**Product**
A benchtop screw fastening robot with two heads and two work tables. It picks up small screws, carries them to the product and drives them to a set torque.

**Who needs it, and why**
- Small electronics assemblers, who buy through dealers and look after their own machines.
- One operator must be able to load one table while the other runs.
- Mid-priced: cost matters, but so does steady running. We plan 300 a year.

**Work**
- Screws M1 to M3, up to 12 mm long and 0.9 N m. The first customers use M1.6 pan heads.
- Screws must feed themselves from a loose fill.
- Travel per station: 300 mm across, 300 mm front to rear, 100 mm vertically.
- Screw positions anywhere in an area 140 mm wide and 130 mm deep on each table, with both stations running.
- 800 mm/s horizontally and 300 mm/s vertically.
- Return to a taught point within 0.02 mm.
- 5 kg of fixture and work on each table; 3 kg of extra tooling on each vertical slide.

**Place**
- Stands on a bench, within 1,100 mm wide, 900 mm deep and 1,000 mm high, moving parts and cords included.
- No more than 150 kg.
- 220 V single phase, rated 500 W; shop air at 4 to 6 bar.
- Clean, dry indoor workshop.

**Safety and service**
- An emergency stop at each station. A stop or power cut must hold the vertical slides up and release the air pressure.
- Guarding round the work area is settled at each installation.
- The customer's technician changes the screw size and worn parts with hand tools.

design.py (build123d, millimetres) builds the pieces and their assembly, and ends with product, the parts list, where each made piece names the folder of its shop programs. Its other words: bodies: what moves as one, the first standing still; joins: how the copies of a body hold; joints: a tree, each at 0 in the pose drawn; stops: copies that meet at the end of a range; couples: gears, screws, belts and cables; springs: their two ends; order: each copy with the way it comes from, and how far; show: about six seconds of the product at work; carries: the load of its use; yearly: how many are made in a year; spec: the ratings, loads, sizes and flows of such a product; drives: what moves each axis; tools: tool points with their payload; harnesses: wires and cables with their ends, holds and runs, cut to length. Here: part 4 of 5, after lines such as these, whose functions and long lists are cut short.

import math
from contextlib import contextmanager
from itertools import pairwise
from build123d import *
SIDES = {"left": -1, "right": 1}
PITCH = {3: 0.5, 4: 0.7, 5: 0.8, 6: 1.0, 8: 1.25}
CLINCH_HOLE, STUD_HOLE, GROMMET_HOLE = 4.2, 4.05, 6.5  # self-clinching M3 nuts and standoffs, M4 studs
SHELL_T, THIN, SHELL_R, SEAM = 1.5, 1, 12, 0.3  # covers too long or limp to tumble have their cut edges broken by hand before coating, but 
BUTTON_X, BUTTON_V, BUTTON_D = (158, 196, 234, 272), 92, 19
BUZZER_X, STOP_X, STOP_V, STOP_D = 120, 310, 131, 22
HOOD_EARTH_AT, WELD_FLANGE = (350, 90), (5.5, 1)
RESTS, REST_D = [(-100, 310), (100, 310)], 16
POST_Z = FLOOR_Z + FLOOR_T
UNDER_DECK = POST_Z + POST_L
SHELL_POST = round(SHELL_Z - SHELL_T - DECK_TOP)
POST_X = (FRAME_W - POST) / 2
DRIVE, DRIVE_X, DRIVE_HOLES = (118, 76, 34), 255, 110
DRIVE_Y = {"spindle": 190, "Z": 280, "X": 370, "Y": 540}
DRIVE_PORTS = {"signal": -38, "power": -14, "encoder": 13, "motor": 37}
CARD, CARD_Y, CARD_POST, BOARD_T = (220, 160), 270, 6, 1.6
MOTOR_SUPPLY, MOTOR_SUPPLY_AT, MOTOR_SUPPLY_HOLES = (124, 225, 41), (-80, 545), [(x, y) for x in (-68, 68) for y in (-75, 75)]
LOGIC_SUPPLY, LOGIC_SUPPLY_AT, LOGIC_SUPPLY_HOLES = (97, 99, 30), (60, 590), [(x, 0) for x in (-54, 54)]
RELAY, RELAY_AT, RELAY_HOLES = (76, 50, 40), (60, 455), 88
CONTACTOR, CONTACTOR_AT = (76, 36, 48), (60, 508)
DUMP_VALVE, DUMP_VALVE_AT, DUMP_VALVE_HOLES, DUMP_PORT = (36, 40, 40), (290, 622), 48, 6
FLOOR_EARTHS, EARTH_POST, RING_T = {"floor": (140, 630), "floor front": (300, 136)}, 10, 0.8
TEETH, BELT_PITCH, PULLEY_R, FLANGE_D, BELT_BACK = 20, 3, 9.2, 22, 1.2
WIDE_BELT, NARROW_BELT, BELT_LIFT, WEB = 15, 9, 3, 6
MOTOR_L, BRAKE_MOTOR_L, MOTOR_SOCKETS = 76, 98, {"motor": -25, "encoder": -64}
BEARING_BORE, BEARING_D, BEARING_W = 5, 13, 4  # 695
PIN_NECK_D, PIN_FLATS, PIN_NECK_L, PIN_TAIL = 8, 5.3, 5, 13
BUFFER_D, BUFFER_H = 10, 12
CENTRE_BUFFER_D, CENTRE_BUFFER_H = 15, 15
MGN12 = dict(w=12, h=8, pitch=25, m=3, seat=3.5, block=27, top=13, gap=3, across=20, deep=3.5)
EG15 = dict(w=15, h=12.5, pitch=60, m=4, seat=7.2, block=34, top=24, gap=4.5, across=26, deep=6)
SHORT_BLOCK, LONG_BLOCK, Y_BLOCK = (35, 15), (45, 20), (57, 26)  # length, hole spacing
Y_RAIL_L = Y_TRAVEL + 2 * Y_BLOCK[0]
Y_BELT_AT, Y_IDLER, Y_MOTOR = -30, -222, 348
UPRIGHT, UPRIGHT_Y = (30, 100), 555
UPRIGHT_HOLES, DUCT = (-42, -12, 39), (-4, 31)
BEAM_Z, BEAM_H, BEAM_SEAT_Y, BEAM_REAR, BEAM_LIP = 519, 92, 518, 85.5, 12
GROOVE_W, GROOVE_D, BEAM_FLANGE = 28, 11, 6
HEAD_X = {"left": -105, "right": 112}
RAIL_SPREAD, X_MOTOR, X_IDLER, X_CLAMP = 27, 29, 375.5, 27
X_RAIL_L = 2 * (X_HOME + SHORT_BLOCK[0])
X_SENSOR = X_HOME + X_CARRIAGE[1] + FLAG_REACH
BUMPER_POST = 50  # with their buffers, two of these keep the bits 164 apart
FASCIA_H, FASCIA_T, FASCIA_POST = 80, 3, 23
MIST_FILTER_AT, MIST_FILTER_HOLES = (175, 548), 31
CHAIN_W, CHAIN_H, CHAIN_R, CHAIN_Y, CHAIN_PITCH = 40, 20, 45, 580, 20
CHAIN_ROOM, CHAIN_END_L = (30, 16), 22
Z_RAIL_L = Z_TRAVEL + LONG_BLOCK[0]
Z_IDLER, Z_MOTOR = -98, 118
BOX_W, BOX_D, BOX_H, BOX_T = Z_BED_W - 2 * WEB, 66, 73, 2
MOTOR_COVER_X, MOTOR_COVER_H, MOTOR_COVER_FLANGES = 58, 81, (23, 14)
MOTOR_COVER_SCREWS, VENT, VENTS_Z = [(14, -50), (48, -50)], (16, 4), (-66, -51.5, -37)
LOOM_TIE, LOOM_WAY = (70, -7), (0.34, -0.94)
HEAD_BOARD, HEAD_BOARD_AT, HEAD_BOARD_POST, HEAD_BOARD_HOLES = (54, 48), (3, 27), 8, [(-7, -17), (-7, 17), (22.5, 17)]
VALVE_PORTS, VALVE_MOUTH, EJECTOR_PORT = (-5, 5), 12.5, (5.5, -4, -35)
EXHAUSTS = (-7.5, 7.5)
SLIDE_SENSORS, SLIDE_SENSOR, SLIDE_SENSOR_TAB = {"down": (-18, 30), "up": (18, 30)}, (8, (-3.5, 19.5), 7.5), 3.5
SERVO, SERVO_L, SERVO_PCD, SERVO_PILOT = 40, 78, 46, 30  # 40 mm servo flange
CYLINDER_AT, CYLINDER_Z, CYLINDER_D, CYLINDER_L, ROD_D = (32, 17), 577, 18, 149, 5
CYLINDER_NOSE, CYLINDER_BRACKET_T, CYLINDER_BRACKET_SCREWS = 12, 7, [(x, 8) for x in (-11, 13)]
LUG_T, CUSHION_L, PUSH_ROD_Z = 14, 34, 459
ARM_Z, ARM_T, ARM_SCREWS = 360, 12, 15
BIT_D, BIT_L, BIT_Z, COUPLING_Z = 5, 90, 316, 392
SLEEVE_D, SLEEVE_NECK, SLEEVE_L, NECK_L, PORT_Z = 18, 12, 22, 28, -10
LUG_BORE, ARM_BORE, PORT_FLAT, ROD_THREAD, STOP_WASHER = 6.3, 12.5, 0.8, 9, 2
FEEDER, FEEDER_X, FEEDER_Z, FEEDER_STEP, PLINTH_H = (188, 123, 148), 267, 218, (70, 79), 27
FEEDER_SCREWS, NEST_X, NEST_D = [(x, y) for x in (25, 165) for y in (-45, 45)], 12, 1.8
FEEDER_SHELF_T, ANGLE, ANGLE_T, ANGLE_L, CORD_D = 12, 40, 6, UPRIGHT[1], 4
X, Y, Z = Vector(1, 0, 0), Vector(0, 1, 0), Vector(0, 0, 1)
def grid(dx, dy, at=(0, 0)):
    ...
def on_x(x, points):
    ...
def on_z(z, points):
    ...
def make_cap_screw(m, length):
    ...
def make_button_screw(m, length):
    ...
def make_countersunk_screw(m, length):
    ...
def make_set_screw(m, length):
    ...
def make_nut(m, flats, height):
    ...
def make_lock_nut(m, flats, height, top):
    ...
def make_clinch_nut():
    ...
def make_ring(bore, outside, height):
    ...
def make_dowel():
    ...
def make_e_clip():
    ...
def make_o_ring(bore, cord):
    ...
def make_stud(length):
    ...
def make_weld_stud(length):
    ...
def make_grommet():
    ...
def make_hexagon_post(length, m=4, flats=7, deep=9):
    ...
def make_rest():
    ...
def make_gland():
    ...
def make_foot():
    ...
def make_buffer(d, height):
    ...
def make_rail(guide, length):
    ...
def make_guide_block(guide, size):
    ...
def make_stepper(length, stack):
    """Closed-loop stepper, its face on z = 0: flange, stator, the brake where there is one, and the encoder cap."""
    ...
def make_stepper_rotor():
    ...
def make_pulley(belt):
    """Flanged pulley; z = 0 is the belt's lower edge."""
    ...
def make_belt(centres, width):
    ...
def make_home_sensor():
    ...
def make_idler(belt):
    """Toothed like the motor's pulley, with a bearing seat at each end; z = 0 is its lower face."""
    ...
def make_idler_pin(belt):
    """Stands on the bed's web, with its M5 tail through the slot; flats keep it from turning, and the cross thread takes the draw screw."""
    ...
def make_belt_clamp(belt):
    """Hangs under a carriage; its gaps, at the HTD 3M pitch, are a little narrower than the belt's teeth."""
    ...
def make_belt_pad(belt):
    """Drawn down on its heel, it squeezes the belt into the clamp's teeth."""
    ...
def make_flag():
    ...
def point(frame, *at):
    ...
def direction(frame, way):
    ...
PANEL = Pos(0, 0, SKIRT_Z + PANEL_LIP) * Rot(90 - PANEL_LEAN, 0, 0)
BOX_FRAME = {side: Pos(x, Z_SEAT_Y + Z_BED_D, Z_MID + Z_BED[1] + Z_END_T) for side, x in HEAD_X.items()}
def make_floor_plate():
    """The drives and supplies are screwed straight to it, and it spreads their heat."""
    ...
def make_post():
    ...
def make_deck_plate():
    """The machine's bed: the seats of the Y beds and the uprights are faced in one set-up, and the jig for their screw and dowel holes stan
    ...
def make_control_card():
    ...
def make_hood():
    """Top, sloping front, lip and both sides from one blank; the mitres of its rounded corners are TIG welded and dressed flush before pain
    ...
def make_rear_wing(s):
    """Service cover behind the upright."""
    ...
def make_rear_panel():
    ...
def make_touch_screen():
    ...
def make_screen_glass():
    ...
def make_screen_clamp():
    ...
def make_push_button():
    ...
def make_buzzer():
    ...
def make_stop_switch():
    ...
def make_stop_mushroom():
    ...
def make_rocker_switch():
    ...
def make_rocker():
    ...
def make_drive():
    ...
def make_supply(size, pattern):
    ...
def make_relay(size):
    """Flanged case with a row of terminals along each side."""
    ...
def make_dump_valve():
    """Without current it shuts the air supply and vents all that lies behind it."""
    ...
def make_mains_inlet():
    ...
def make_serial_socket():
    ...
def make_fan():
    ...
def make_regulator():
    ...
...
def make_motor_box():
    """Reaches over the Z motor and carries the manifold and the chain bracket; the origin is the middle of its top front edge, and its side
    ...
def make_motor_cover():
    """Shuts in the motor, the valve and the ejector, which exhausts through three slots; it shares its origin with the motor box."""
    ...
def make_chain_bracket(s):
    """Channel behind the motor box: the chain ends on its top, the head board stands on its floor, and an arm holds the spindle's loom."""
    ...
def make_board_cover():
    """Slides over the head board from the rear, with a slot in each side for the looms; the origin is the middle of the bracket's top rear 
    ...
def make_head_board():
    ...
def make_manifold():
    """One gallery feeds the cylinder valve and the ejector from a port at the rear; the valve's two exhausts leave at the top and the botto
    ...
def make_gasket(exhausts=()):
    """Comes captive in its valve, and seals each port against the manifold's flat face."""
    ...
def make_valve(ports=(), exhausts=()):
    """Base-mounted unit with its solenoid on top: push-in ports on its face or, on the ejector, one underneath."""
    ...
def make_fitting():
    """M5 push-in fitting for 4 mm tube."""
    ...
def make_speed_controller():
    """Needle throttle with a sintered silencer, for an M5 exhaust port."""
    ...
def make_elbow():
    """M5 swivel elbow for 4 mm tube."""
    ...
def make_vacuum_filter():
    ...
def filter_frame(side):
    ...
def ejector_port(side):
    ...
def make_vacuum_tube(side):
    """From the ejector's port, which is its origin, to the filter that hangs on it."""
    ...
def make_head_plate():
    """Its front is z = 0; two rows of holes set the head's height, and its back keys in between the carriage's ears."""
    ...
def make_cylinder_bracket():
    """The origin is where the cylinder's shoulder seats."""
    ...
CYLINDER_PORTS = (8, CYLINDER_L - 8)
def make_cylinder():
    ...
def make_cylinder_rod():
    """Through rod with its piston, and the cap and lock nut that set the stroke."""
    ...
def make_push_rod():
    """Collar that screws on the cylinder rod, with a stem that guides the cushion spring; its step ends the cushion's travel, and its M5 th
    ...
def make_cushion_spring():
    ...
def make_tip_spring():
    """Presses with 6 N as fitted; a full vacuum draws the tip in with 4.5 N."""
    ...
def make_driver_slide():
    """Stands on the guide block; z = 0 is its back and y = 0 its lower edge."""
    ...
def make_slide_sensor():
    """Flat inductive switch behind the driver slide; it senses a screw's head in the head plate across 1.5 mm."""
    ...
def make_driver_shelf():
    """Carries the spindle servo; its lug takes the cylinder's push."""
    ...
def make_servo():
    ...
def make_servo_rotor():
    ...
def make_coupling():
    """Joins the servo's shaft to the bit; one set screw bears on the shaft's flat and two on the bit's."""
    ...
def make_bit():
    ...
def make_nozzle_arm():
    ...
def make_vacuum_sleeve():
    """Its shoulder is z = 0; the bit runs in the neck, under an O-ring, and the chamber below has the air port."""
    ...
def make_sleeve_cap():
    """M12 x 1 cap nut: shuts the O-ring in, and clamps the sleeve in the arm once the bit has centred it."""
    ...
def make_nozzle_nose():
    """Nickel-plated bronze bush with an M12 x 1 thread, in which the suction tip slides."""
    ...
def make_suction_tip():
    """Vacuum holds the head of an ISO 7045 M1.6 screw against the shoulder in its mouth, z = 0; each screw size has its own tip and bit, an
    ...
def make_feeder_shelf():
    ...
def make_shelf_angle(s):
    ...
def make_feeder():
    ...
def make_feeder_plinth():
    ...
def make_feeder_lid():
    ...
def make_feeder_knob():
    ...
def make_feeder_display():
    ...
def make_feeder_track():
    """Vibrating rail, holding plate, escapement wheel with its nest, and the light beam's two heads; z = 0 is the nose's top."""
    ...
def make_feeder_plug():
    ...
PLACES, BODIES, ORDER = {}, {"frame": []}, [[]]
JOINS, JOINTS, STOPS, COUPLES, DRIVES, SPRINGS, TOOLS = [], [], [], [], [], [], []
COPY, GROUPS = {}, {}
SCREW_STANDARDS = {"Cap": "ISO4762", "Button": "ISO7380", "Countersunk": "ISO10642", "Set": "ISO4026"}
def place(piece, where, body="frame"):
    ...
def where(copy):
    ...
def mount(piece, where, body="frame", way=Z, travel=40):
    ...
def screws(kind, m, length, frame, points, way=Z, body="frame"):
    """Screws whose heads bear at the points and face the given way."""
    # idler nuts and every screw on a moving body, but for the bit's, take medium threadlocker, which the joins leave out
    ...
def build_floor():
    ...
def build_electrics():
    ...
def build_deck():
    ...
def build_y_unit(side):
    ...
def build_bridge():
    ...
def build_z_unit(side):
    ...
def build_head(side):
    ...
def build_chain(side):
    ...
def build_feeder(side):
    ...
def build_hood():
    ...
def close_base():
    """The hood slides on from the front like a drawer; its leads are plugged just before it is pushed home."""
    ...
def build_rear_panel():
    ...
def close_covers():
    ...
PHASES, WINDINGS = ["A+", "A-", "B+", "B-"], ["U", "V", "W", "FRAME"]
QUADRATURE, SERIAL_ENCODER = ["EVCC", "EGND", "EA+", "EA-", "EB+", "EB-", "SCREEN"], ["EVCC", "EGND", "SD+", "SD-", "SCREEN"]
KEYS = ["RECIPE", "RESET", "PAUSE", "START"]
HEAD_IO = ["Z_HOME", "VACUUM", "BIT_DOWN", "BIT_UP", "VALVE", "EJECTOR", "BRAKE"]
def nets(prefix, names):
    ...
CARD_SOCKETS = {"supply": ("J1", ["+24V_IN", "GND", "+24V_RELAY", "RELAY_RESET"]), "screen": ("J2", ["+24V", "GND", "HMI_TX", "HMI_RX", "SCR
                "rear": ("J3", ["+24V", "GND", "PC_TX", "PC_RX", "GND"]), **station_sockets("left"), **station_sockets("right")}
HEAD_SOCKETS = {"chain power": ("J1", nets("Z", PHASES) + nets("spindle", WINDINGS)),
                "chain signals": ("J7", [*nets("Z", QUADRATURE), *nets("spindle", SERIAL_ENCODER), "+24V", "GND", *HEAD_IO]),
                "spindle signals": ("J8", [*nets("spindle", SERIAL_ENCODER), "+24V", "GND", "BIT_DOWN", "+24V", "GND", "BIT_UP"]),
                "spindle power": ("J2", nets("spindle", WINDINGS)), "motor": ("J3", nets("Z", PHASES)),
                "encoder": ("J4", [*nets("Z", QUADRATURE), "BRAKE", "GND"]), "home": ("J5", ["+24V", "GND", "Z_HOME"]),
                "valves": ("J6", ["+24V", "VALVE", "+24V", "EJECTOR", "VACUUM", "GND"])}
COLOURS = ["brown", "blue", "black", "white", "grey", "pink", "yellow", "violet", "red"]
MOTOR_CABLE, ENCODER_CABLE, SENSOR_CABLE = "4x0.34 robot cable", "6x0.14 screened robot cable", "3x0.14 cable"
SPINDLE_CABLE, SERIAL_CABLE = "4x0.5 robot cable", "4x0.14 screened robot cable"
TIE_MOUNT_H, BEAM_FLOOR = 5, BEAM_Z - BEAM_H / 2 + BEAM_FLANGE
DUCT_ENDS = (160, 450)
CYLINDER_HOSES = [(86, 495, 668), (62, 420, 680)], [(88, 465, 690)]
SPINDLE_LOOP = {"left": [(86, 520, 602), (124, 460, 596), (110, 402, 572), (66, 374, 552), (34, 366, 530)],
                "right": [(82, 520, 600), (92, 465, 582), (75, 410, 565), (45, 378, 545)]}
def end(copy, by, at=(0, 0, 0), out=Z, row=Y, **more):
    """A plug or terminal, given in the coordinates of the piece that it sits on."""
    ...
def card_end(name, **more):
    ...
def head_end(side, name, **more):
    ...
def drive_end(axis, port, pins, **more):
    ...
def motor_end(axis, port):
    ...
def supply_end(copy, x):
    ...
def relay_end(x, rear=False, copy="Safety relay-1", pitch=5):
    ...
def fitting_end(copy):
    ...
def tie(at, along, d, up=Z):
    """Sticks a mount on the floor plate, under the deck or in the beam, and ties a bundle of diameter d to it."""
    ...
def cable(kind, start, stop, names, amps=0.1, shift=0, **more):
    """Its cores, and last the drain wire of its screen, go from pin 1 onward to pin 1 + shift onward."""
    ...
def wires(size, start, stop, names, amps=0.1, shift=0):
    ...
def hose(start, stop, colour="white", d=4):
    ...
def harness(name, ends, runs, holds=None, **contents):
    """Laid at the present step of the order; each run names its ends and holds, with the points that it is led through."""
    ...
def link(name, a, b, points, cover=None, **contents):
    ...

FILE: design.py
def wire_supplies():
    logic, motors, size = "Logic supply-1", "Motor supply-1", "0.75 mm2 600 V"
    tabs = {str(k + 1): point(where("Rocker switch-1"), x, y, -20) for k, (y, x) in enumerate(grid(12, 10))}
    ties = {f"tie {k + 1}": tie((160, 596 - 113 * k, POST_Z), Y, 7) for k in range(5)}
    harness("Mains", {"inlet": end("Mains inlet-1", "spade 4.8", (0, -6, -38), -Z, X, pitch=14), "rocker": end("Rocker switch-1", "spade 4.8", (0, 0, -20), -Z, X, pins=tabs),
                      "logic": supply_end(logic, 30), "contactor": relay_end(20, True, "Contactor-1", 10)},
            [{"via": ["inlet", *ties, (185, 75, 36), (260, 110, 38), "rocker"], "cover": "sleeve"}, ["tie 2", (125, 535, 70), "logic"], ["logic", (86, 536, 92), "contactor"]],
            ties, wires=[*wires(size, "inlet", "rocker", ["L", "N"], 4.5), *wires(size, "logic", "rocker", ["L1", "N1"], 4.5, 2), *wires(size, "logic", "contactor", ["L1", "N1"], 4)])
    link("Switched mains", relay_end(-20, True, "Contactor-1", 10), supply_end(motors, 40), [(-5, 485, 100)], wires=wires(size, "a", "b", ["L2", "N2"], 4))
    link("Contactor coil", relay_end(-5, True), relay_end(-5, copy="Contactor-1"), [(55, 485, 88)], wires=wires("AWG22", "a", "b", ["COIL", "GND", "MIRROR_1", "MIRROR_2"]))
    width, length, height = DUMP_VALVE
    harness("Dump valve", {"valve": end("Dump valve-1", "lead", (-width / 2, -14, 20), -X), "relay": relay_end(25, True)}, [{"via": ["valve", "rear", (150, 575, 50), "front", "relay"], "cover": "sleeve"}],
            {"rear": tie((205, 605, POST_Z), X, 4), "front": tie((130, 510, POST_Z), Y, 4)}, wires=wires("AWG22", "relay", "valve", ["AIR_ON", "GND"]))
    link("Air supply", end("Regulator-1", "fitting", (0, -16, 0), -Y, X), end("Dump valve-1", "fitting", (0, length / 2 + DUMP_PORT, height / 2), Y, X), [], cables=[hose("a", "b", "black", 6)])
    studs = {name: COPY[name, "earth"] for name in ("panel", *FLOOR_EARTHS, "hood")}
    rings = {name: end(stud, "ring M4", (0, 0, z), -Y, Z) for name, (stud, z) in studs.items()}
    ends = {"inlet": end("Mains inlet-1", "spade 4.8", (0, 9, -38), -Z, X), "panel": rings["panel"], "floor": rings["floor"], "logic": supply_end(logic, 14), "motors": supply_end(motors, 24)}
    ways = [[(125, 685, 85), (145, 720, 65)], [(135, 690, 50), (125, 605, 48)], [(125, 570, 55), (95, 555, 78)], [(0, 520, 112)]]
    harness("Earth", ends, [[a, *way, b] for (a, b), way in zip(pairwise(ends), ways)], wires=[w for a, b in pairwise(ends) for w in wires(size, a, b, ["PE"], 0)])
    link("Hood earth", rings["floor front"], rings["hood"], [(335, 75, 45)], wires=wires(size, "a", "b", ["PE"], 0))
    for stud, z in (studs[name] for name in ("panel", *FLOOR_EARTHS)):
        ORDER[-1].append({"put": [place("Nut M4", where(stud) * Pos(0, 0, z + RING_T))], "path": [direction(where(stud), 90 * Z), [300, 0, 0]]})
    harness("Logic supply", {"logic": supply_end(logic, -25), "relay": relay_end(0), "card": card_end("supply")}, [["logic", (30, 490, 115), "relay"], ["relay", (40, 390, 90), "card"]],
            wires=[*wires("AWG20", "logic", "relay", ["+24V_IN", "GND"], 1.6), *wires("AWG22", "relay", "card", CARD_SOCKETS["supply"][1], 1.5)])
    link("Screen", card_end("screen"), end("Touch screen-1", "pluggable 3.81 5", (-16, 20, -26), -Z, X), [(-16, 180, 105), (10, 135, 75)],
         cables=[cable("4x0.14 screened cable", "a", "b", CARD_SOCKETS["screen"][1], 0.3)])
    harness("Rear panel", {"card": card_end("rear"), "fan": end("Fan-1", "lead", (34, -28, 25)), "serial": end("Serial socket-1", "solder", (0, 1.4, -6), -Z, X, pitch=2.8)},
            [{"via": ["card", (-10, 365, 60), "front", "middle", "rear"], "cover": "sleeve"}, ["rear", "fan"], ["rear", "serial"]], {name: tie((-3, y, POST_Z), Y, 4) for name, y in (("front", 410), ("middle", 525), ("rear", 645))},
            wires=[*wires("AWG24", "card", "fan", ["+24V", "GND"]),
                   *([net, f"card.{k + 3}", f"serial.{pin}", f"AWG24 {COLOURS[k + 2]}"] for k, (net, pin) in enumerate((("PC_TX", 2), ("PC_RX", 3), ("GND", 5))))])  # RS-232, DCE


def wire_station(side):
    s, table = SIDES[side], f"Y {side}"
    for axis, x, y, along in (("spindle", 160, 202, X), ("Z", 140, 255, X), ("X", 175, 336, X), ("Y", 190, 445, Y)):
        name = f"{axis} {side}"
        pins = CARD_SOCKETS[name][1]
        harness(f"{name} signals", {"card": card_end(name), "drive": drive_end(name, "signal", len(pins))}, [["card", "deck", "drive"]], {"deck": tie((s * x, y, UNDER_DECK), along, 5, -Z)},
                cables=[cable(f"{len(pins) - 1}x0.14 screened cable", "card", "drive", pins)])
    chain, x = ["supply", *reversed(DRIVE_Y)], s * (DRIVE_X + DRIVE_PORTS["power"])
    harness(f"Drive supply {side}", {"supply": supply_end("Motor supply-1", 12 * s - 30), **{axis: drive_end(f"{axis} {side}", "power", 2) for axis in DRIVE_Y}},
            [["supply", "deck", "Y"], *([a, (x, (DRIVE_Y[a] + DRIVE_Y[b]) / 2, 100), b] for a, b in zip(chain[1:], chain[2:]))],
            {"deck": tie((-70 + 110 * s, 520, UNDER_DECK), X, 5, -Z)}, wires=[w for k in range(4) for w in wires("1.5 mm2", chain[k], chain[k + 1], ["+48V", "0V"], 5 - 0.7 * k)])  # twin ferrules
    ports = (("motor", MOTOR_CABLE, PHASES, 3), ("encoder", ENCODER_CABLE, QUADRATURE, 0.1))
    harness(f"Table {side}", {**{f"{port} port": drive_end(table, port, len(names)) for port, _, names, _ in ports}, **{port: motor_end(table, port) for port in MOTOR_SOCKETS}},
            [[f"{port} port", "deck", port] for port in MOTOR_SOCKETS], {"deck": tie((s * 228 + 15, 602, UNDER_DECK), Vector(-s, 1).normalized(), 9, -Z)},
            cables=[cable(kind, f"{port} port", port, nets("Y", names), amps) for port, kind, names, amps in ports])
    link(f"{table} home", end(COPY[table, "home"], "lead", out=-Z), card_end(f"Y home {side}", fitted_in_place=True), [point(where(COPY[table, "home"]), 0, 0, -35)],
         cables=[cable(SENSOR_CABLE, "a", "b", CARD_SOCKETS[f"Y home {side}"][1])])
    harness(f"Stop {side}", {"stop": end(COPY[side, "stop"], "spade 2.8", (0, 0, -36), -Z, X, pitch=5), "relay": relay_end(26 * s)}, [["stop", "front", "middle", "rear", "relay"]],
            {name: tie((s * x, y, UNDER_DECK), Y, 5, -Z) for name, x, y in (("front", 222, 190), ("middle", 165, 280), ("rear", 105, 370))},
            cables=[cable("4x0.25 cable", "stop", "relay", nets(side, ["S11", "S12", "S21", "S22"]))])
    keys = {key: end(copy, "spade 2.8", (0, 0, -28), -Z, pitch=6) for key, copy in zip(KEYS, COPY[side, "Push button"])}
    forks = {f"{name} fork": {"at": point(PANEL, s * (x - 18), BUTTON_V, -66), "along": list(X)} for name, x in zip(["buzzer", *KEYS[:-1]], (BUZZER_X, *BUTTON_X))}
    harness(f"Panel {side}", {"card": card_end(f"panel {side}", after="@hood"), "buzzer": end(COPY[side, "Buzzer"][0], "screw", (0, 0, -38), -Z, pitch=8), **keys},
            [{"via": ["card", (s * 55, 165, 110), *forks, KEYS[-1]], "cover": "ties"}, *([fork, fork.split()[0]] for fork in forks)], forks,
            wires=[*wires("AWG26", "card", "buzzer", CARD_SOCKETS[f"panel {side}"][1][:2]),
                   *([net, f"card.{k + 4}", f"{KEYS[k]}.1", f"AWG26 {COLOURS[k + 3]}"] for k, net in enumerate(nets(side, KEYS))),
                   *(["GND", a, f"{b}.2", "AWG26 black"] for a, b in zip(["card.3", *(f"{key}.2" for key in KEYS)], KEYS))],
            after="Rocker switch-1")  # wired while the hood is on the bench
    gland, y = where(COPY[side, "gland"]), UPRIGHT_Y + GLAND_AT[0]
    slack = [(469, 320, 246), (474, 322, 222), (472, 355, 203), (466, 520, 192)] if s > 0 else [(-478, 450, 245), (-480, 520, 200)]
    harness(f"Feeder {side}", {"feeder": end(COPY[side, "feeder plug"], "mould", (9, -20, 0), -Y, X), "card": card_end(f"feeder {side}", fitted_in_place=True)},
            [["feeder", *slack, "gland", (s * 366, y, 170), (s * 360, y, 140), "outer", "inner", (s * 50, 420, 110), "card"]],
            {"gland": {"by": COPY[side, "gland"], "at": point(gland, 0, 0, 15), "along": direction(gland, Z)},
             "outer": tie((s * 300, y, UNDER_DECK), X, CORD_D, -Z), "inner": tie((s * 120, 490, UNDER_DECK), X, CORD_D, -Z)},
            cables=[cable("3x0.25 cable", "feeder", "card", CARD_SOCKETS[f"feeder {side}"][1], 0.2, d=CORD_D)])


def wire_gantry(side):
    """From the drives and the card, up the upright, along the beam and through the chain to the head board."""
    s, head, y = SIDES[side], HEAD_X[side], CHAIN_Y - 3
    pair, sensor = {"on": "Beam-1", "by": "JST SM 3", "at": [s * 280, BEAM_SEAT_Y + GROOVE_D + WEB + 4, BEAM_Z], "row": list(Z)}, CARD_SOCKETS[f"X home {side}"][1]
    link(f"X {side} home", end(COPY[f"X {side}", "home"], "lead", out=-Z), {**pair, "out": list(s * X), "mates": f"Gantry {side}.home", "fitted_in_place": True},
         [(s * (X_SENSOR - 8), 552, BEAM_Z + s * RAIL_SPREAD)], cables=[cable(SENSOR_CABLE, "a", "b", sensor)])
    ends = {**{name: head_end(side, name, fitted_in_place=True) for name in ("chain power", "chain signals")},
            "card": card_end(f"head {side}", fitted_in_place=True), "card home": card_end(f"X home {side}", fitted_in_place=True),
            "home": {**pair, "out": list(-s * X), "mates": f"X {side} home.b"}, "motor": motor_end(f"X {side}", "motor"), "encoder": motor_end(f"X {side}", "encoder"),
            "filter": end("Mist filter-1", "fitting", (10 * s, 0, 9), s * X), "manifold": fitting_end(COPY[side, "air in"])}
    holds = {axis: tie((s * 340, DRIVE_Y[axis] + 85, UNDER_DECK), Y, d, -Z) for axis, d in (("X", 16.5), ("Z", 12), ("spindle", 8.5))}
    holds |= {"cross": tie((s * 150, 400, UNDER_DECK), X, 7, -Z), "outer": tie((s * 280, y, BEAM_FLOOR), X, 17), "inner": tie((s * 170, y, BEAM_FLOOR), X, 17)}
    for name in ("fixed end", "moving end"):
        frame = where(COPY[side, name])
        holds[name] = {"tie": COPY[side, name], "at": point(frame, -CHAIN_END_L / 2, 0, CHAIN_H / 2), "along": direction(frame, X)}
    runs = [{"via": ["outer", "inner", (s * 110, y, 494), (s * 70, y, 534), (s * 85, CHAIN_Y, 567), "fixed end"], "cover": "braid"},
            {"via": ["fixed end", "moving end"], "chain": True},
            *({"via": ["moving end", (head - s * 58, CHAIN_Y + s * v, 634), name], "cover": "braid"} for name, v in (("chain power", 9), ("chain signals", -6))),
            ["inner", (s * 215, 562, 508), "home"], ["inner", "motor"], ["inner", "encoder"],
            ["X", (s * 290, 405, 130), "cross", "card"], ["cross", "card home"], ["X", "Z", "spindle"]]
    cables = [cable(SENSOR_CABLE, "home", "card home", sensor), hose("filter", "manifold", "black"),
              cable("9x0.14 robot cable", "card", "chain signals", ["+24V", "GND", *(f"{a}>{b}" for a, b in zip(nets(side, HEAD_IO), HEAD_IO))], 0.3, HEAD_SOCKETS["chain signals"][1].index("+24V"))]
    for axis, port, kind, names in (("X", "motor", MOTOR_CABLE, PHASES), ("X", "encoder", ENCODER_CABLE, QUADRATURE), ("Z", "motor", MOTOR_CABLE, PHASES), ("Z", "encoder", ENCODER_CABLE, QUADRATURE),
                                    ("spindle", "motor", SPINDLE_CABLE, WINDINGS), ("spindle", "encoder", SERIAL_CABLE, SERIAL_ENCODER)):
        plug, names = f"{axis} {port}", nets(axis, names)
        ends[plug] = drive_end(f"{axis} {side}", port, len(names), fitted_in_place=True)
        runs.append([axis, (s * (DRIVE_X + DRIVE_PORTS[port] + 20), DRIVE_Y[axis] + 22, 118), plug])
        goal = port if axis == "X" else "chain power" if port == "motor" else "chain signals"
        cables.append(cable(kind, plug, goal, names, 3 if port == "motor" else 0.1, 0 if axis == "X" else HEAD_SOCKETS[goal][1].index(names[0])))
    holds |= {name: {"at": [s * POST_X, UPRIGHT_Y + sum(DUCT) / 2 + 5, z], "along": list(Z)} for name, z in zip(("foot", "top"), DUCT_ENDS)}
    runs += [{"via": ["X", (s * 358, 525, 105), (s * 371, 566, 122), "foot"], "cover": "braid"}, ["foot", "top"],
             {"via": ["top", (s * 368, y, 485), (s * 335, y, 503), "outer"], "cover": "braid"}]
    if s > 0:  # the air comes up this side
        ends |= {"air": end("Dump valve-1", "fitting", (0, 0, DUMP_VALVE[2] + DUMP_PORT)), "filter inlet": end("Mist filter-1", "fitting", (0, 0, 19))}
        runs += [["air", (335, 600, 112), "foot"], ["outer", (205, 560, 530), "filter inlet"], ["filter", (225, 560, 490), "inner"],
                 ["moving end", (head - 40, 592, 654), (head - 15, 598, 644), (head + 28, 585, 643), "manifold"]]
        cables.append(hose("air", "filter inlet", "black", 6))
    else:
        holds |= {f"air {k + 1}": tie((x, MIST_FILTER_AT[1], BEAM_FLOOR), X, 4) for k, x in enumerate((75, -75))}
        runs += [["filter", "air 1", "air 2", (-180, 544, 492), (-204, 560, 496), "inner"],
                 ["moving end", (head + 45, 572, 662), (head + 70, 590, 650), (head + 52, 604, 644), (head + 39, 580, 645), "manifold"]]
    harness(f"Gantry {side}", ends, runs, holds, cables=cables)


def wire_head(side):
    s, x, lift, servo = SIDES[side], HEAD_X[side], f"Z {side}", COPY[f"spindle {side}", "motor"]
    tube = place(f"Vacuum tube {side}", Pos(ejector_port(side)), f"X {side}")
    ORDER[-1].append({"put": [tube], "in_place": "threaded"})  # a soft tube, bent by hand and drawn in one shape
    unit = mount("Vacuum filter", filter_frame(side), f"X {side}", -Z, 15)
    JOINS.extend([[tube, COPY[side, "Ejector"], "press"], [unit, tube, "press"]])  # push-in collets, which let go when their rings are pressed
    for port, size, at, amps in (("motor", "AWG22", (19, 14 * s), 3), ("encoder", "AWG26", (15, 0), 0.3)):
        link(f"{lift} {port}", end(COPY[lift, "motor"], "lead", (*at, -BRAKE_MOTOR_L), -Z), head_end(side, port), [], wires=wires(size, "a", "b", HEAD_SOCKETS[port][1], amps))
    link(f"{lift} home", end(COPY[lift, "home"], "lead", out=-Z), head_end(side, "home", fitted_in_place=True), [(x - 24, 490, 607), (x - 16, 552, 608), (x - 10, 568, 628)], "sleeve",
         wires=wires("AWG26", "a", "b", HEAD_SOCKETS["home"][1]))
    valve, ejector, pins = COPY[side, "Cylinder valve"], COPY[side, "Ejector"], HEAD_SOCKETS["valves"][1]
    harness(f"Valves {side}", {"valve": end(valve, "lead", (5, 0, -30), -Z), "ejector": end(ejector, "lead", (5, 6, -30), -Z), "board": head_end(side, "valves")},
            [["valve", "fork"], ["ejector", (x + 42, 520, 604), "fork"], {"via": ["fork", (x + 20, 562, 612), (x + 12 * s, 583 + 12 * s, 626), "board"], "cover": "sleeve"}],
            {"fork": {"at": [x + 25, 545, 604], "along": [-0.4, 0.9, 0]}},
            wires=[*wires("AWG26", "valve", "board", pins[:2]), *wires("AWG26", "ejector", "board", pins[2:], shift=2)])
    bracket, signals = f"Chain bracket {side}-1", HEAD_SOCKETS["spindle signals"][1]
    sensors = {name: end(COPY[side, name], "lead", (0, SLIDE_SENSOR[1][1], 2), Y, X) for name in SLIDE_SENSORS}
    firsts = {name: signals.index(f"BIT_{name.upper()}") - 2 for name in sensors}
    harness(f"Spindle {side}", {"power": head_end(side, "spindle power"), "signals": head_end(side, "spindle signals"), "servo": end(servo, "Micro-Fit 2x5", (SERVO / 2 + 6, 0, 30), Z, -s * Y), **sensors},
            [["power", "bracket"], ["signals", "bracket"], {"via": ["bracket", *((x + s * u, y, z) for u, y, z in SPINDLE_LOOP[side]), "motor"], "cover": "spiral"}, ["motor", "servo"],
             *({"via": ["motor", (x + s * 23, 380, 480), (x + s * 21, 391, 479), (x + u, 394, 477), name], "cover": "sleeve", "dressed": True} for name, (u, _) in SLIDE_SENSORS.items())],
            {"bracket": {"tie": bracket, "at": point(where(bracket), s * LOOM_TIE[0], LOOM_TIE[1], BOX_T + 6.5), "along": [s * LOOM_WAY[0], LOOM_WAY[1], 0]},
             "motor": {"tie": servo, "at": point(where(servo), SERVO / 2 + 6.5, 0, SERVO_L - 12), "along": list(Z)}},
            cables=[cable(SPINDLE_CABLE, "power", "servo", nets("spindle", WINDINGS), 3), cable(SERIAL_CABLE, "signals", "servo", nets("spindle", SERIAL_ENCODER), shift=len(WINDINGS))],
            wires=[w for name, k in firsts.items() for w in wires("AWG28 flex", name, "signals", signals[k:k + 3], shift=k)])
    mount("Motor cover", BOX_FRAME[side], f"X {side}", travel=MOTOR_COVER_H + 10)
    screws("Button", 3, 6, BOX_FRAME[side], on_x(-BOX_W / 2 - THIN, MOTOR_COVER_SCREWS), -X, f"X {side}")
    for name, port, fitting, way in zip(("Raise", "Lower"), VALVE_PORTS, COPY[side, "ports"], CYLINDER_HOSES):
        link(f"{name} hose {side}", end(valve, "fitting", (VALVE_MOUTH, 0, port), X), fitting_end(fitting), [(x + u, y, z) for u, y, z in way], cables=[hose("a", "b")])
    link(f"Nozzle hose {side}", end(unit, "fitting", (0, 0, -20), -Z), fitting_end(COPY[side, "nozzle"]), [(x + s * 125, 395, 460), (x + s * 45, 368, 392)], cables=[hose("a", "b")])


# ---------------------------------------------------------------- The whole, from the floor up

build_floor()
build_electrics()
build_deck()
for station in SIDES:
    build_y_unit(station)
build_bridge()
for station in SIDES:
    build_z_unit(station)
    build_head(station)
    build_chain(station)
build_hood()
build_rear_panel()
wire_supplies()
for station in SIDES:
    build_feeder(station)
    wire_station(station)
    wire_gantry(station)
    wire_head(station)
close_covers()
close_base()


# ---------------------------------------------------------------- Parts list

ALUMINIUM, EXTRUDED, SHEET_ALUMINIUM, SHEET_STEEL = "aluminium 6061-T6", "aluminium 6063-T6", "aluminium 5052-H32", "steel DC01"
WHITE, SILVER, GREY, BLACK = "#eceef4 paint", "#d9dce4 anodised aluminium", "#74777e anodised aluminium", "black plastic"


def made(material, finish, *names, **more):
    return {name: {"folder": name.lower().replace(" ", "_"), "material": material, "finish": finish, **more} for name in names}


def bought(what, finish, material, grams, *threads):
    return {"bought": what, "finish": finish, "material": material, "grams": grams, **({"threads": [t for some in threads for t in some]} if threads else {})}


def thread(d, points, way, length, male=False, pitch=None):
    return [{"male": male, "d": d, "pitch": pitch or PITCH[d], "from": list(p), "to": list(Vector(p) + way * length)} for p in points]


def guide_block(what, guide, size, grams):
    return bought(f"linear guide block {what}", "steel", "bearing steel 100Cr6", grams, thread(guide["m"], on_z(guide["top"], grid(size[1], guide["across"])), -Z, guide["deep"]))


ORIGIN = [(0, 0, 0)]
STEPPER = "closed-loop stepper motor NEMA 23, 1.2 N m, 3 A, 4000-count encoder"
BRAKE_STEPPER = "closed-loop stepper motor NEMA 23, 1.1 N m, 3 A, 4000-count encoder, 24 V power-off brake of 2 N m"
SERVO_MOTOR = "servo motor 40 mm, 48 V 100 W, 0.32 N m, 3000 rpm, serial encoder"
AIR_CYLINDER = "pen air cylinder, 16 bore, through rod, rubber cushions, stroke set to 50"
AIR_VALVE = "5/2 solenoid air valve, base mounted, with gasket, 24 V 1 W"
VACUUM_EJECTOR = "vacuum ejector with solenoid valve, vacuum switch and gasket, 24 V 1 W"
SCREW_FEEDER = "automatic screw feeder M1 to M5, 24 V 5 W, with screw-ready output"
TOUCH_SCREEN = "7-inch touch screen, 800 x 480, 24 V 7 W, with clamps"
STOP_BUTTON = "emergency stop button 22 mm, two NC contacts, twist release"
MAINS_ROCKER = "rocker switch, two poles, 250 V 16 A"
ENERGY_CHAIN = "energy chain 16 x 30, R45, with end links"

PIECES = {
    **made("mild steel S235", "zinc steel", "Deck plate"),
    **made(ALUMINIUM, "aluminium", "Floor plate", "Post", "Y end block", "End stop", "Wide belt clamp", "Narrow belt clamp", "Wide belt pad", "Narrow belt pad"),
    **made("acetal (POM)", BLACK, "Sensor riser"),
    **made(SHEET_STEEL, WHITE, "Hood", "Rear wing left", "Rear wing right", "Rear panel", "Y cover", "Cover stiffener", "Beam back"),
    **made(SHEET_STEEL, WHITE, "Motor box", "Motor cover", "Chain bracket left", "Chain bracket right", "Board cover"),
    **made(SHEET_STEEL, "black paint", "Entry hood", "Belt guard"),
    **made(SHEET_STEEL, "zinc steel", "Flag"),
    **made(EXTRUDED, WHITE, "Y bed", "Upright left", "Upright right"),
    **made(EXTRUDED, SILVER, "Beam", "Fascia", "Z bed", "Shelf angle left", "Shelf angle right"),
    **made(SHEET_ALUMINIUM, WHITE, "Beam cap"),
    **made(SHEET_ALUMINIUM, SILVER, "Z cover"),
    **made(ALUMINIUM, SILVER, "Saddle", "X carriage", "Striker", "Z carriage", "Z end plate", "Manifold", "Head plate", "Cylinder bracket", "Driver slide", "Driver shelf", "Nozzle arm"),
    **made(ALUMINIUM, GREY, "Table"),
    **made(ALUMINIUM, "#1c1d20 anodised aluminium", "Centre stop"),
    **made(ALUMINIUM, "#4a4c50 anodised aluminium", "Feeder shelf"),
    **made("stainless steel 303", "stainless steel", "Coupling", "Suction tip"),
    **made("free-cutting steel 11SMnPb30", "blackened steel", "Wide idler pin", "Narrow idler pin", threads=thread(5, [(0, 0, -PIN_TAIL)], Z, PIN_TAIL - PIN_NECK_L - 1.5 * PITCH[5], True)),
    **made("stainless steel 303", "stainless steel", "Vacuum sleeve", threads=thread(12, [(0, 0, NECK_L - 3)], -Z, NECK_L - ARM_T - 1, True, 1) + thread(12, [(0, 0, -SLEEVE_L)], Z, 7, pitch=1)),
    **made("stainless steel 303", "stainless steel", "Sleeve cap", threads=thread(12, ORIGIN, Z, NECK_L - ARM_T - 2.8, pitch=1)),
    **made("phosphor bronze", "#8a8c8e nickel", "Nozzle nose", threads=thread(12, [(0, 0, 5)], -Z, 3.4, True, 1)),
    **made("free-cutting steel 11SMnPb30", "#c9ab55 zinc steel", "Push rod"),
    **made("stainless steel 304", "stainless steel", "Cushion spring", "Tip spring"),
    **made("FR4", "green plastic", "Control card", "Head board"),
    **made(ALUMINIUM, "aluminium", "Y stop"),
    **{name: {"bought": f"{SCREW_STANDARDS[name.split()[0]]} {name.split()[-1]}", "finish": "stainless steel" if name.startswith("Countersunk") else "blackened steel"} for name in PLACES if " screw M" in name},
    "Nut M3": {"bought": "ISO4032 M3"},
    "Nut M4": {"bought": "ISO4032 M4"},
    "Nut M5": {"bought": "ISO4032 M5"},
    "Nut M10": {"bought": "ISO4035 M10x1"},
    "Lock nut M4": {"bought": "ISO10511 M4"},
    "Lock nut M5": {"bought": "ISO7040 M5"},
    "Clinch nut": {"bought": "CLINCH M3"},
    "Stop washer": bought("thick washer 5.1 x 12 x 2", "zinc steel", "steel", 1.5),
    "Washer M5": {"bought": "ISO7089 M5"},
    "Dowel": {"bought": "ISO2338 6x12"},
    "E clip": {"bought": "DIN6799 3.2"},
    "O ring": {"bought": "ORING 5x1.5", "material": "rubber NBR"},
    "Earth stud": {"bought": "STUD M4x12"},
    "Box stud": {"bought": "STUD M4x10"},
    "Board standoff": {"bought": f"STANDOFF M3x{HEAD_BOARD_POST}"},
    "Gland": {"bought": "GLAND M12", "finish": BLACK},
    "Bearing inner ring": {"bought": "BEARING 695"},
    "Bearing outer ring": {"bought": "BEARING 695"},
    "Foot": bought("rubber machine foot 40 x 14 with M8 stud", "black rubber", "rubber NBR", 35, thread(8, ORIGIN, Z, 12, True)),
    "Buffer": bought("polyurethane buffer 10 x 12 with M4 stud", "black rubber", "TPU", 2, thread(4, ORIGIN, -Z, 5, True)),
    "Centre buffer": bought(f"polyurethane buffer {CENTRE_BUFFER_D} x {CENTRE_BUFFER_H} with M4 stud", "black rubber", "TPU", 5, thread(4, ORIGIN, -Z, 5, True)),
    "Grommet": bought("push-in rubber grommet for a 6.5 hole, 4.5 bore", "black rubber", "rubber EPDM", 0.2),
    "Wide bearing spacer": bought("round spacer 5.1 x 7 x 10", "steel", "steel", 1.4),
    "Narrow bearing spacer": bought("round spacer 5.1 x 7 x 4", "steel", "steel", 0.6),
    "Weld stud": bought("weld stud ISO 13918 PT M4 x 12", "steel", "mild steel S235", 1.3, thread(4, [(0, 0, 12)], -Z, 12 - WELD_FLANGE[1], True)),
    "Rest": bought(f"self-adhesive rubber bumper {REST_D} x {SHELL_POST}", "black rubber", "rubber NBR", 2.5),
    "Card standoff": bought(f"hexagon standoff M3 x {CARD_POST}, male and female", "brass", "brass C360", 1.3, thread(3, ORIGIN, -Z, 6, True), thread(3, [(0, 0, CARD_POST)], -Z, 5)),
    **{name: bought(f"hexagon standoff M4 x {length}, male and female", "zinc steel", "free-cutting steel 11SMnPb30", grams, thread(4, ORIGIN, -Z, 6, True), thread(4, [(0, 0, length)], -Z, 9))
       for name, length, grams in (("Shell post", SHELL_POST, 4), ("Fascia post", FASCIA_POST, 7), ("Bumper post", BUMPER_POST, 16))},
    "Glide strip": bought("self-adhesive nylon glide strip 90 x 10 x 1", "white plastic", "PA6", 1),
    "X rail": bought(f"linear guide rail MGN12 x {X_RAIL_L}", "steel", "bearing steel 100Cr6", 470),
    "Y rail": bought(f"linear guide rail EGR15U x {Y_RAIL_L}", "steel", "bearing steel 100Cr6", 520),
    "Short rail": bought(f"linear guide rail MGN12 x {Z_RAIL_L}", "blackened steel", "bearing steel 100Cr6", 95),
    "Short block": guide_block("MGN12C", MGN12, SHORT_BLOCK, 34),
    "Long block": guide_block("MGN12H", MGN12, LONG_BLOCK, 54),
    "Y block": guide_block("EGH15CA", EG15, Y_BLOCK, 150),
    "Stepper": bought(STEPPER, "black paint", "steel", 620),
    "Stepper rotor": bought(STEPPER, "steel", "steel", 190),
    "Brake stepper": bought(BRAKE_STEPPER, "black paint", "steel", 900),
    "Brake stepper rotor": bought(BRAKE_STEPPER, "steel", "steel", 190),
    "Servo": bought(SERVO_MOTOR, "black paint", "steel", 370),
    "Servo rotor": bought(SERVO_MOTOR, "steel", "steel", 90),
    **{f"{size} pulley": bought(f"timing pulley HTD 3M, {TEETH} teeth, {belt} mm belt, 8 bore", "aluminium", ALUMINIUM, grams, thread(3, [(8.5, 0, -4.2)], -X, 4.5))
       for size, belt, grams in (("Wide", WIDE_BELT, 12), ("Narrow", NARROW_BELT, 9))},
    **{f"{size} idler": bought(f"toothed idler pulley HTD 3M, {TEETH} teeth, {belt} mm belt, bored for two 695", "aluminium", ALUMINIUM, grams)
       for size, belt, grams in (("Wide", WIDE_BELT, 7), ("Narrow", NARROW_BELT, 5))},
    "X belt": bought("timing belt HTD 753-3M-15", "black rubber", "rubber CR", 28),
    "Y belt": bought("timing belt HTD 1200-3M-15", "black rubber", "rubber CR", 45),
    "Z belt": bought("timing belt HTD 492-3M-9", "black rubber", "rubber CR", 11),
    "Home sensor": bought("slotted photoelectric sensor, 5 mm gap, 24 V NPN", BLACK, "PBT-GF30", 4),
    "Slide sensor": bought("flat inductive proximity sensor 8 x 23, 2.5 mm range, 24 V NPN", BLACK, "PBT-GF30", 4),
    "Chain end": bought(ENERGY_CHAIN, BLACK, "PA6-GF30", 8),
    **{f"{part} {side}": bought(ENERGY_CHAIN, BLACK, "PA6-GF30", 55) for part in ("Lower chain run", "Upper chain run") for side in SIDES},
    "Chain bend": bought(ENERGY_CHAIN, BLACK, "PA6-GF30", 50),
    "Cylinder": bought(AIR_CYLINDER, "chrome", "stainless steel 304", 95, thread(10, ORIGIN, -Z, CYLINDER_NOSE, True, 1), thread(5, [(CYLINDER_D / 2, 0, z) for z in CYLINDER_PORTS], -X, 4)),
    "Cylinder rod": bought(AIR_CYLINDER, "chrome", "stainless steel 304", 90, thread(5, [(0, 0, PUSH_ROD_Z + 3 - CYLINDER_Z)], Z, 16, True)),
    "Fitting": bought("push-in fitting M5 for 4 mm tube", BLACK, "brass C360", 3, thread(5, ORIGIN, -Z, 3, True)),
    "Elbow": bought("push-in swivel elbow M5 for 4 mm tube", "chrome", "brass C360", 4, thread(5, ORIGIN, -Z, 3, True)),
    "Speed controller": bought("meter-out speed controller with silencer, M5, set to 300 mm/s", "chrome", "brass C360", 4, thread(5, ORIGIN, -Z, 3, True)),
    "Dump valve": bought("3/2 soft-start and dump air valve, normally closed, 6 mm ports, 24 V 2 W", "dark grey paint", ALUMINIUM, 170),
    "Cylinder valve": bought(AIR_VALVE, "white plastic", ALUMINIUM, 45),
    "Cylinder valve gasket": bought(AIR_VALVE, "black rubber", "rubber NBR", 0.13),
    "Ejector": bought(VACUUM_EJECTOR, "white plastic", ALUMINIUM, 55),
    "Ejector gasket": bought(VACUUM_EJECTOR, "black rubber", "rubber NBR", 0.03),
    "Mist filter": bought("miniature air mist filter, 6 mm inlet, two 4 mm outlets", "#2a62c4 plastic", "PC", 35),
    "Vacuum filter": bought("in-line vacuum filter for 4 mm tube", "white plastic", "PC", 5),
    **{f"Vacuum tube {side}": bought("polyurethane air tube, 4 outside, 2.5 bore", "white plastic", "TPU", 2) | {"tube": 4} for side in SIDES},
    "Tie mount": bought("self-adhesive cable tie mount 19 x 19", "white plastic", "PA6", 0.8),
    "Regulator": bought("air filter-regulator with gauge, 4 to 6 bar", "dark grey plastic", ALUMINIUM, 220, thread(4, [(x, 0, 0) for x in (-14, 14)], Y, 8)),
    "Bit": bought("screwdriver bit PH0, 5 mm round shank with flat", "steel", "tool steel O1", 12),
    "Feeder": bought(SCREW_FEEDER, "#ecebe6 paint", "steel", 2100, thread(4, on_z(PLINTH_H, FEEDER_SCREWS), Z, 14)),
    "Feeder plinth": bought(SCREW_FEEDER, "#26272a paint", "steel", 750),
    "Feeder lid": bought(SCREW_FEEDER, "#3c3d42 plastic", "PC", 18),
    "Feeder knob": bought(SCREW_FEEDER, BLACK, "ABS", 2),
    "Feeder display": bought(SCREW_FEEDER, "#35507a plastic", "PC", 5),
    "Feeder track": bought(SCREW_FEEDER, "blackened steel", "steel", 220),
    "Feeder plug": bought(SCREW_FEEDER, BLACK, "PVC", 6),
    "Touch screen": bought(TOUCH_SCREEN, BLACK, "ABS", 480, thread(4, on_z(-8, grid(178, 80)), Z, 7)),
    "Screen glass": bought(TOUCH_SCREEN, "#252a3c plastic", "glass", 35),
    "Screen clamp": bought(TOUCH_SCREEN, "zinc steel", "steel", 40),
    "Push button": bought("metal push button 19 mm, 24 V, one NO contact", "#55575c stainless steel", "stainless steel 304", 20, thread(BUTTON_D, ORIGIN, -Z, 16, True, 1)),
    "Buzzer": bought("panel buzzer 22 mm with lamp, 24 V 0.5 W", "#4a1216 plastic", "PC", 18, thread(STOP_D, ORIGIN, -Z, 18, True, 1)),
    "Stop switch": bought(STOP_BUTTON, "#f08a24 plastic", "PA6", 28, thread(STOP_D, ORIGIN, -Z, 16, True, 1)),
    "Stop mushroom": bought(STOP_BUTTON, "#d81e1e plastic", "PA6", 9),
    "Ring nut M19": bought("panel nut M19 x 1", "steel", "brass C360", 4, thread(BUTTON_D, ORIGIN, Z, 4, pitch=1)),
    "Ring nut M22": bought("panel nut M22 x 1", BLACK, "PA6", 2, thread(STOP_D, ORIGIN, Z, 4, pitch=1)),
    "Rocker switch": bought(MAINS_ROCKER, BLACK, "PA6 V0", 12),
    "Rocker": bought(MAINS_ROCKER, "#a81820 plastic", "PC V0", 2),
    "Stepper drive": bought("closed-loop stepper drive, 24 to 80 V, 5 A peak", "black paint", ALUMINIUM, 280),
    "Servo drive": bought("servo drive, torque set and read over RS-485, 24 to 70 V, 12 A peak, with 52 V brake chopper and resistor", "dark grey paint", ALUMINIUM, 300),
    "Motor supply": bought("enclosed power supply 230 V to 48 V, 600 W, with mounting feet", "aluminium", ALUMINIUM, 980),
    "Logic supply": bought("enclosed power supply 230 V to 24 V, 75 W, with mounting feet", "aluminium", ALUMINIUM, 250),
    "Safety relay": bought("safety relay 24 V for two two-channel stops, three NO contacts 250 V 6 A", "yellow plastic", "PA6 V0", 180),
    "Contactor": bought("contactor, two poles 250 V 25 A, with mirror contact, coil 24 V 2 W with suppressor", "dark grey plastic", "PA6 V0", 120),
    "Mains inlet": bought("mains inlet IEC C14 with filter and T6.3 A fuse, 250 V", BLACK, "PA6 V0", 60),

    "Serial socket": bought("D-sub 9 panel socket", "zinc steel", "steel", 7),
    "Fan": bought("fan 80 x 25, 24 V 2 W", BLACK, "PBT-GF30", 75),
}


def copies(piece, shape):
    return [where * shape for where in PLACES[piece]]


def both(**values):
    return {f"{joint} {side}": value for joint, value in values.items() for side in SIDES}


def heads_at(x):
    return {f"X {side}": s * x - HEAD_X[side] for side, s in SIDES.items()}


if __name__ == "__main__":
    assembly = Compound(children=[
        *copies("Floor plate", make_floor_plate()),  # Floor plate
        *copies("Foot", make_foot()),  # Foot
        *copies("Post", make_post()),  # Post
        *copies("Countersunk screw M6x25", make_countersunk_screw(6, 25)),  # Countersunk screw M6x25
        *copies("Set screw M4x20", make_set_screw(4, 20)),  # Set screw M4x20
        *copies("Button screw M4x12", make_button_screw(4, 12)),  # Button screw M4x12
        *copies("Card standoff", make_hexagon_post(CARD_POST, 3, 5.5, 5)),  # Card standoff
        *copies("Earth stud", make_stud(12)),  # Earth stud
        *copies("Nut M4", make_nut(4, 7, 3.2)),  # Nut M4
        *copies("Motor supply", make_supply(MOTOR_SUPPLY, MOTOR_SUPPLY_HOLES)),  # Motor supply
        *copies("Button screw M4x8", make_button_screw(4, 8)),  # Button screw M4x8
        *copies("Logic supply", make_supply(LOGIC_SUPPLY, LOGIC_SUPPLY_HOLES)),  # Logic supply
        *copies("Button screw M3x8", make_button_screw(3, 8)),  # Button screw M3x8
        *copies("Safety relay", make_relay(RELAY)),  # Safety relay
        *copies("Contactor", make_relay(CONTACTOR)),  # Contactor
        *copies("Dump valve", make_dump_valve()),  # Dump valve
        *copies("Servo drive", make_drive()),  # Servo drive
        *copies("Stepper drive", make_drive()),  # Stepper drive
        *copies("Control card", make_control_card()),  # Control card
        *copies("Button screw M3x6", make_button_screw(3, 6)),  # Button screw M3x6
        *copies("Button screw M4x10", make_button_screw(4, 10)),  # Button screw M4x10
        *copies("Deck plate", make_deck_plate()),  # Deck plate
        *copies("Upright left", make_upright(SIDES["left"])),  # Upright left
        *copies("Dowel", make_dowel()),  # Dowel
        *copies("Gland", make_gland()),  # Gland
        *copies("Cap screw M8x30", make_cap_screw(8, 30)),  # Cap screw M8x30
        *copies("Upright right", make_upright(SIDES["right"])),  # Upright right
        *copies("Cap screw M6x25", make_cap_screw(6, 25)),  # Cap screw M6x25
        *copies("Y bed", make_y_bed()),  # Y bed
        *copies("Y rail", make_rail(EG15, Y_RAIL_L)),  # Y rail
        *copies("Cap screw M4x12", make_cap_screw(4, 12)),  # Cap screw M4x12
        *copies("Y block", make_guide_block(EG15, Y_BLOCK)),  # Y block
        *copies("Y stop", make_y_stop()),  # Y stop
        *copies("Buffer", make_buffer(BUFFER_D, BUFFER_H)),  # Buffer
        *copies("Cap screw M4x30", make_cap_screw(4, 30)),  # Cap screw M4x30
        *copies("Stepper", make_stepper(MOTOR_L, 56)),  # Stepper
        *copies("Stepper rotor", make_stepper_rotor()),  # Stepper rotor
        *copies("Wide pulley", make_pulley(WIDE_BELT)),  # Wide pulley
        *copies("Set screw M3x4", make_set_screw(3, 4)),  # Set screw M3x4
        *copies("Cap screw M4x10", make_cap_screw(4, 10)),  # Cap screw M4x10
        *copies("Wide idler pin", make_idler_pin(WIDE_BELT)),  # Wide idler pin
        *copies("Wide idler", make_idler(WIDE_BELT)),  # Wide idler
        *copies("Bearing inner ring", make_ring(BEARING_BORE, 7.6, BEARING_W)),  # Bearing inner ring
        *copies("Bearing outer ring", make_ring(7.7, BEARING_D, BEARING_W)),  # Bearing outer ring
        *copies("Wide bearing spacer", make_ring(5.1, 7, WIDE_BELT + 3 - 2 * BEARING_W)),  # Wide bearing spacer
        *copies("E clip", make_e_clip()),  # E clip
        *copies("Washer M5", make_ring(5.3, 10, 1)),  # Washer M5
        *copies("Nut M5", make_nut(5, 8, 4.7)),  # Nut M5
        *copies("Y belt", make_belt(Y_MOTOR - Y_IDLER, WIDE_BELT)),  # Y belt
        *copies("Sensor riser", make_sensor_riser()),  # Sensor riser
        *copies("Grommet", make_grommet()),  # Grommet
        *copies("Home sensor", make_home_sensor()),  # Home sensor
        *copies("Cap screw M3x20", make_cap_screw(3, 20)),  # Cap screw M3x20
        *copies("Y end block", make_y_end_block()),  # Y end block
        *copies("Countersunk screw M3x12", make_countersunk_screw(3, 12)),  # Countersunk screw M3x12
        *copies("Saddle", make_saddle()),  # Saddle
        *copies("Wide belt clamp", make_belt_clamp(WIDE_BELT)),  # Wide belt clamp
        *copies("Cap screw M3x10", make_cap_screw(3, 10)),  # Cap screw M3x10
        *copies("Wide belt pad", make_belt_pad(WIDE_BELT)),  # Wide belt pad
        *copies("Button screw M3x16", make_button_screw(3, 16)),  # Button screw M3x16
        *copies("Glide strip", make_glide_strip()),  # Glide strip
        *copies("Flag", make_flag()),  # Flag
        *copies("Cap screw M4x8", make_cap_screw(4, 8)),  # Cap screw M4x8
        *copies("Cap screw M5x16", make_cap_screw(5, 16)),  # Cap screw M5x16
        *copies("Y cover", make_y_cover()),  # Y cover
        *copies("Cover stiffener", make_cover_stiffener()),  # Cover stiffener
        *copies("Table", make_table()),  # Table
        *copies("Cap screw M4x20", make_cap_screw(4, 20)),  # Cap screw M4x20
        *copies("Beam", make_beam()),  # Beam
        *copies("Cap screw M8x20", make_cap_screw(8, 20)),  # Cap screw M8x20
        *copies("X rail", make_rail(MGN12, X_RAIL_L)),  # X rail
        *copies("Cap screw M3x8", make_cap_screw(3, 8)),  # Cap screw M3x8
        *copies("Short block", make_guide_block(MGN12, SHORT_BLOCK)),  # Short block
        *copies("X belt", make_belt(X_IDLER - X_MOTOR, WIDE_BELT)),  # X belt
        *copies("X carriage", make_x_carriage()),  # X carriage
        *copies("Striker", make_striker()),  # Striker
        *copies("Bumper post", make_hexagon_post(BUMPER_POST)),  # Bumper post
        *copies("Centre stop", make_centre_stop()),  # Centre stop
        *copies("Centre buffer", make_buffer(CENTRE_BUFFER_D, CENTRE_BUFFER_H)),  # Centre buffer
        *copies("End stop", make_end_stop()),  # End stop
        *copies("Cap screw M5x25", make_cap_screw(5, 25)),  # Cap screw M5x25
        *copies("Chain end", make_chain_end()),  # Chain end
        *copies("Countersunk screw M3x6", make_countersunk_screw(3, 6)),  # Countersunk screw M3x6
        *copies("Fascia post", make_hexagon_post(FASCIA_POST)),  # Fascia post
        *copies("Fascia", make_fascia()),  # Fascia
        *copies("Button screw M4x35", make_button_screw(4, 35)),  # Button screw M4x35
        *copies("Mist filter", make_mist_filter()),  # Mist filter
        *copies("Z bed", make_z_bed()),  # Z bed
        *copies("Short rail", make_rail(MGN12, Z_RAIL_L)),  # Short rail
        *copies("Long block", make_guide_block(MGN12, LONG_BLOCK)),  # Long block
        *copies("Brake stepper", make_stepper(BRAKE_MOTOR_L, 51)),  # Brake stepper
        *copies("Brake stepper rotor", make_stepper_rotor()),  # Brake stepper rotor
        *copies("Narrow pulley", make_pulley(NARROW_BELT)),  # Narrow pulley
        *copies("Narrow idler pin", make_idler_pin(NARROW_BELT)),  # Narrow idler pin
        *copies("Narrow idler", make_idler(NARROW_BELT)),  # Narrow idler
        *copies("Narrow bearing spacer", make_ring(5.1, 7, NARROW_BELT + 3 - 2 * BEARING_W)),  # Narrow bearing spacer
        *copies("Z belt", make_belt(Z_MOTOR - Z_IDLER, NARROW_BELT)),  # Z belt
        *copies("Belt guard", make_belt_guard()),  # Belt guard
        *copies("Z carriage", make_z_carriage()),  # Z carriage
        *copies("Narrow belt clamp", make_belt_clamp(NARROW_BELT)),  # Narrow belt clamp
        *copies("Countersunk screw M3x10", make_countersunk_screw(3, 10)),  # Countersunk screw M3x10
        *copies("Narrow belt pad", make_belt_pad(NARROW_BELT)),  # Narrow belt pad
        *copies("Motor box", make_motor_box()),  # Motor box
        *copies("Motor cover", make_motor_cover()),  # Motor cover
        *copies("Clinch nut", make_clinch_nut()),  # Clinch nut
        *copies("Box stud", make_stud(10)),  # Box stud
        *copies("Chain bracket left", make_chain_bracket(SIDES["left"])),  # Chain bracket left
        *copies("Chain bracket right", make_chain_bracket(SIDES["right"])),  # Chain bracket right
        *copies("Board cover", make_board_cover()),  # Board cover
        *copies("Board standoff", make_ring(3, CLINCH_HOLE, HEAD_BOARD_POST)),  # Board standoff
        *copies("Head board", make_head_board()),  # Head board
        *copies("Lock nut M4", make_lock_nut(4, 7, 3.2, 5)),  # Lock nut M4
        *copies("Manifold", make_manifold()),  # Manifold
        *copies("Fitting", make_fitting()),  # Fitting
        *copies("Speed controller", make_speed_controller()),  # Speed controller
        *copies("Cylinder valve", make_valve(VALVE_PORTS, EXHAUSTS)),  # Cylinder valve
        *copies("Cylinder valve gasket", make_gasket(EXHAUSTS)),  # Cylinder valve gasket
        *copies("Ejector", make_valve()),  # Ejector
        *copies("Ejector gasket", make_gasket()),  # Ejector gasket
        *copies("Z end plate", make_z_end_plate()),  # Z end plate
        *copies("Cap screw M3x16", make_cap_screw(3, 16)),  # Cap screw M3x16
        *copies("Z cover", make_z_cover()),  # Z cover
        *copies("Head plate", make_head_plate()),  # Head plate
        *copies("Driver slide", make_driver_slide()),  # Driver slide
        *copies("Slide sensor", make_slide_sensor()),  # Slide sensor
        *copies("Cylinder bracket", make_cylinder_bracket()),  # Cylinder bracket
        *copies("Cap screw M4x16", make_cap_screw(4, 16)),  # Cap screw M4x16
        *copies("Cylinder", make_cylinder()),  # Cylinder
        *copies("Cylinder rod", make_cylinder_rod()),  # Cylinder rod
        *copies("Nut M10", make_nut(10, 16, 5)),  # Nut M10
        *copies("Push rod", make_push_rod()),  # Push rod
        *copies("Cushion spring", make_cushion_spring()),  # Cushion spring
        *copies("Driver shelf", make_driver_shelf()),  # Driver shelf
        *copies("Cap screw M4x50", make_cap_screw(4, 50)),  # Cap screw M4x50
        *copies("Stop washer", make_ring(5.1, 12, STOP_WASHER)),  # Stop washer
        *copies("Lock nut M5", make_lock_nut(5, 8, 4.7, 6.2)),  # Lock nut M5
        *copies("Servo", make_servo()),  # Servo
        *copies("Servo rotor", make_servo_rotor()),  # Servo rotor
        *copies("Coupling", make_coupling()),  # Coupling
        *copies("Bit", make_bit()),  # Bit
        *copies("Nozzle arm", make_nozzle_arm()),  # Nozzle arm
        *copies("Vacuum sleeve", make_vacuum_sleeve()),  # Vacuum sleeve
        *copies("O ring", make_o_ring(BIT_D, 1.5)),  # O ring
        *copies("Sleeve cap", make_sleeve_cap()),  # Sleeve cap
        *copies("Tip spring", make_tip_spring()),  # Tip spring
        *copies("Suction tip", make_suction_tip()),  # Suction tip
        *copies("Nozzle nose", make_nozzle_nose()),  # Nozzle nose
        *copies("Elbow", make_elbow()),  # Elbow
        *copies("Countersunk screw M4x16", make_countersunk_screw(4, 16)),  # Countersunk screw M4x16
        *copies("Lower chain run left", make_chain(chain_runs("left")[0])),  # Lower chain run left
        *copies("Upper chain run left", make_chain(chain_runs("left")[1])),  # Upper chain run left
        *copies("Chain bend", make_chain()),  # Chain bend
        *copies("Lower chain run right", make_chain(chain_runs("right")[0])),  # Lower chain run right
        *copies("Upper chain run right", make_chain(chain_runs("right")[1])),  # Upper chain run right
        *copies("Hood", make_hood()),  # Hood
        *copies("Weld stud", make_weld_stud(12)),  # Weld stud
        *copies("Touch screen", make_touch_screen()),  # Touch screen
        *copies("Screen glass", make_screen_glass()),  # Screen glass
        *copies("Screen clamp", make_screen_clamp()),  # Screen clamp
        *copies("Push button", make_push_button()),  # Push button
        *copies("Ring nut M19", make_nut(BUTTON_D, 22, 4)),  # Ring nut M19
        *copies("Buzzer", make_buzzer()),  # Buzzer
        *copies("Ring nut M22", make_nut(STOP_D, 26, 4)),  # Ring nut M22
        *copies("Stop switch", make_stop_switch()),  # Stop switch
        *copies("Stop mushroom", make_stop_mushroom()),  # Stop mushroom
        *copies("Rocker switch", make_rocker_switch()),  # Rocker switch
        *copies("Rocker", make_rocker()),  # Rocker
        *copies("Rear panel", make_rear_panel()),  # Rear panel
        *copies("Mains inlet", make_mains_inlet()),  # Mains inlet
        *copies("Nut M3", make_nut(3, 5.5, 2.4)),  # Nut M3
        *copies("Serial socket", make_serial_socket()),  # Serial socket
        *copies("Fan", make_fan()),  # Fan
        *copies("Button screw M4x30", make_button_screw(4, 30)),  # Button screw M4x30
        *copies("Regulator", make_regulator()),  # Regulator
        *copies("Tie mount", make_tie_mount()),  # Tie mount
        *copies("Shelf angle left", make_shelf_angle(SIDES["left"])),  # Shelf angle left
        *copies("Feeder shelf", make_feeder_shelf()),  # Feeder shelf
        *copies("Feeder", make_feeder()),  # Feeder
        *copies("Feeder plinth", make_feeder_plinth()),  # Feeder plinth
        *copies("Feeder lid", make_feeder_lid()),  # Feeder lid
        *copies("Feeder knob", make_feeder_knob()),  # Feeder knob
        *copies("Feeder display", make_feeder_display()),  # Feeder display
        *copies("Feeder track", make_feeder_track()),  # Feeder track
        *copies("Feeder plug", make_feeder_plug()),  # Feeder plug
        *copies("Button screw M5x20", make_button_screw(5, 20)),  # Button screw M5x20
        *copies("Vacuum tube left", make_vacuum_tube("left")),  # Vacuum tube left
        *copies("Vacuum filter", make_vacuum_filter()),  # Vacuum filter
        *copies("Shelf angle right", make_shelf_angle(SIDES["right"])),  # Shelf angle right
        *copies("Vacuum tube right", make_vacuum_tube("right")),  # Vacuum tube right
        *copies("Beam cap", make_beam_cap()),  # Beam cap
        *copies("Beam back", make_beam_back()),  # Beam back
        *copies("Entry hood", make_entry_hood()),  # Entry hood
        *copies("Shell post", make_hexagon_post(SHELL_POST)),  # Shell post
        *copies("Rest", make_rest()),  # Rest
        *copies("Rear wing left", make_rear_wing(SIDES["left"])),  # Rear wing left
        *copies("Rear wing right", make_rear_wing(SIDES["right"])),  # Rear wing right
    ])
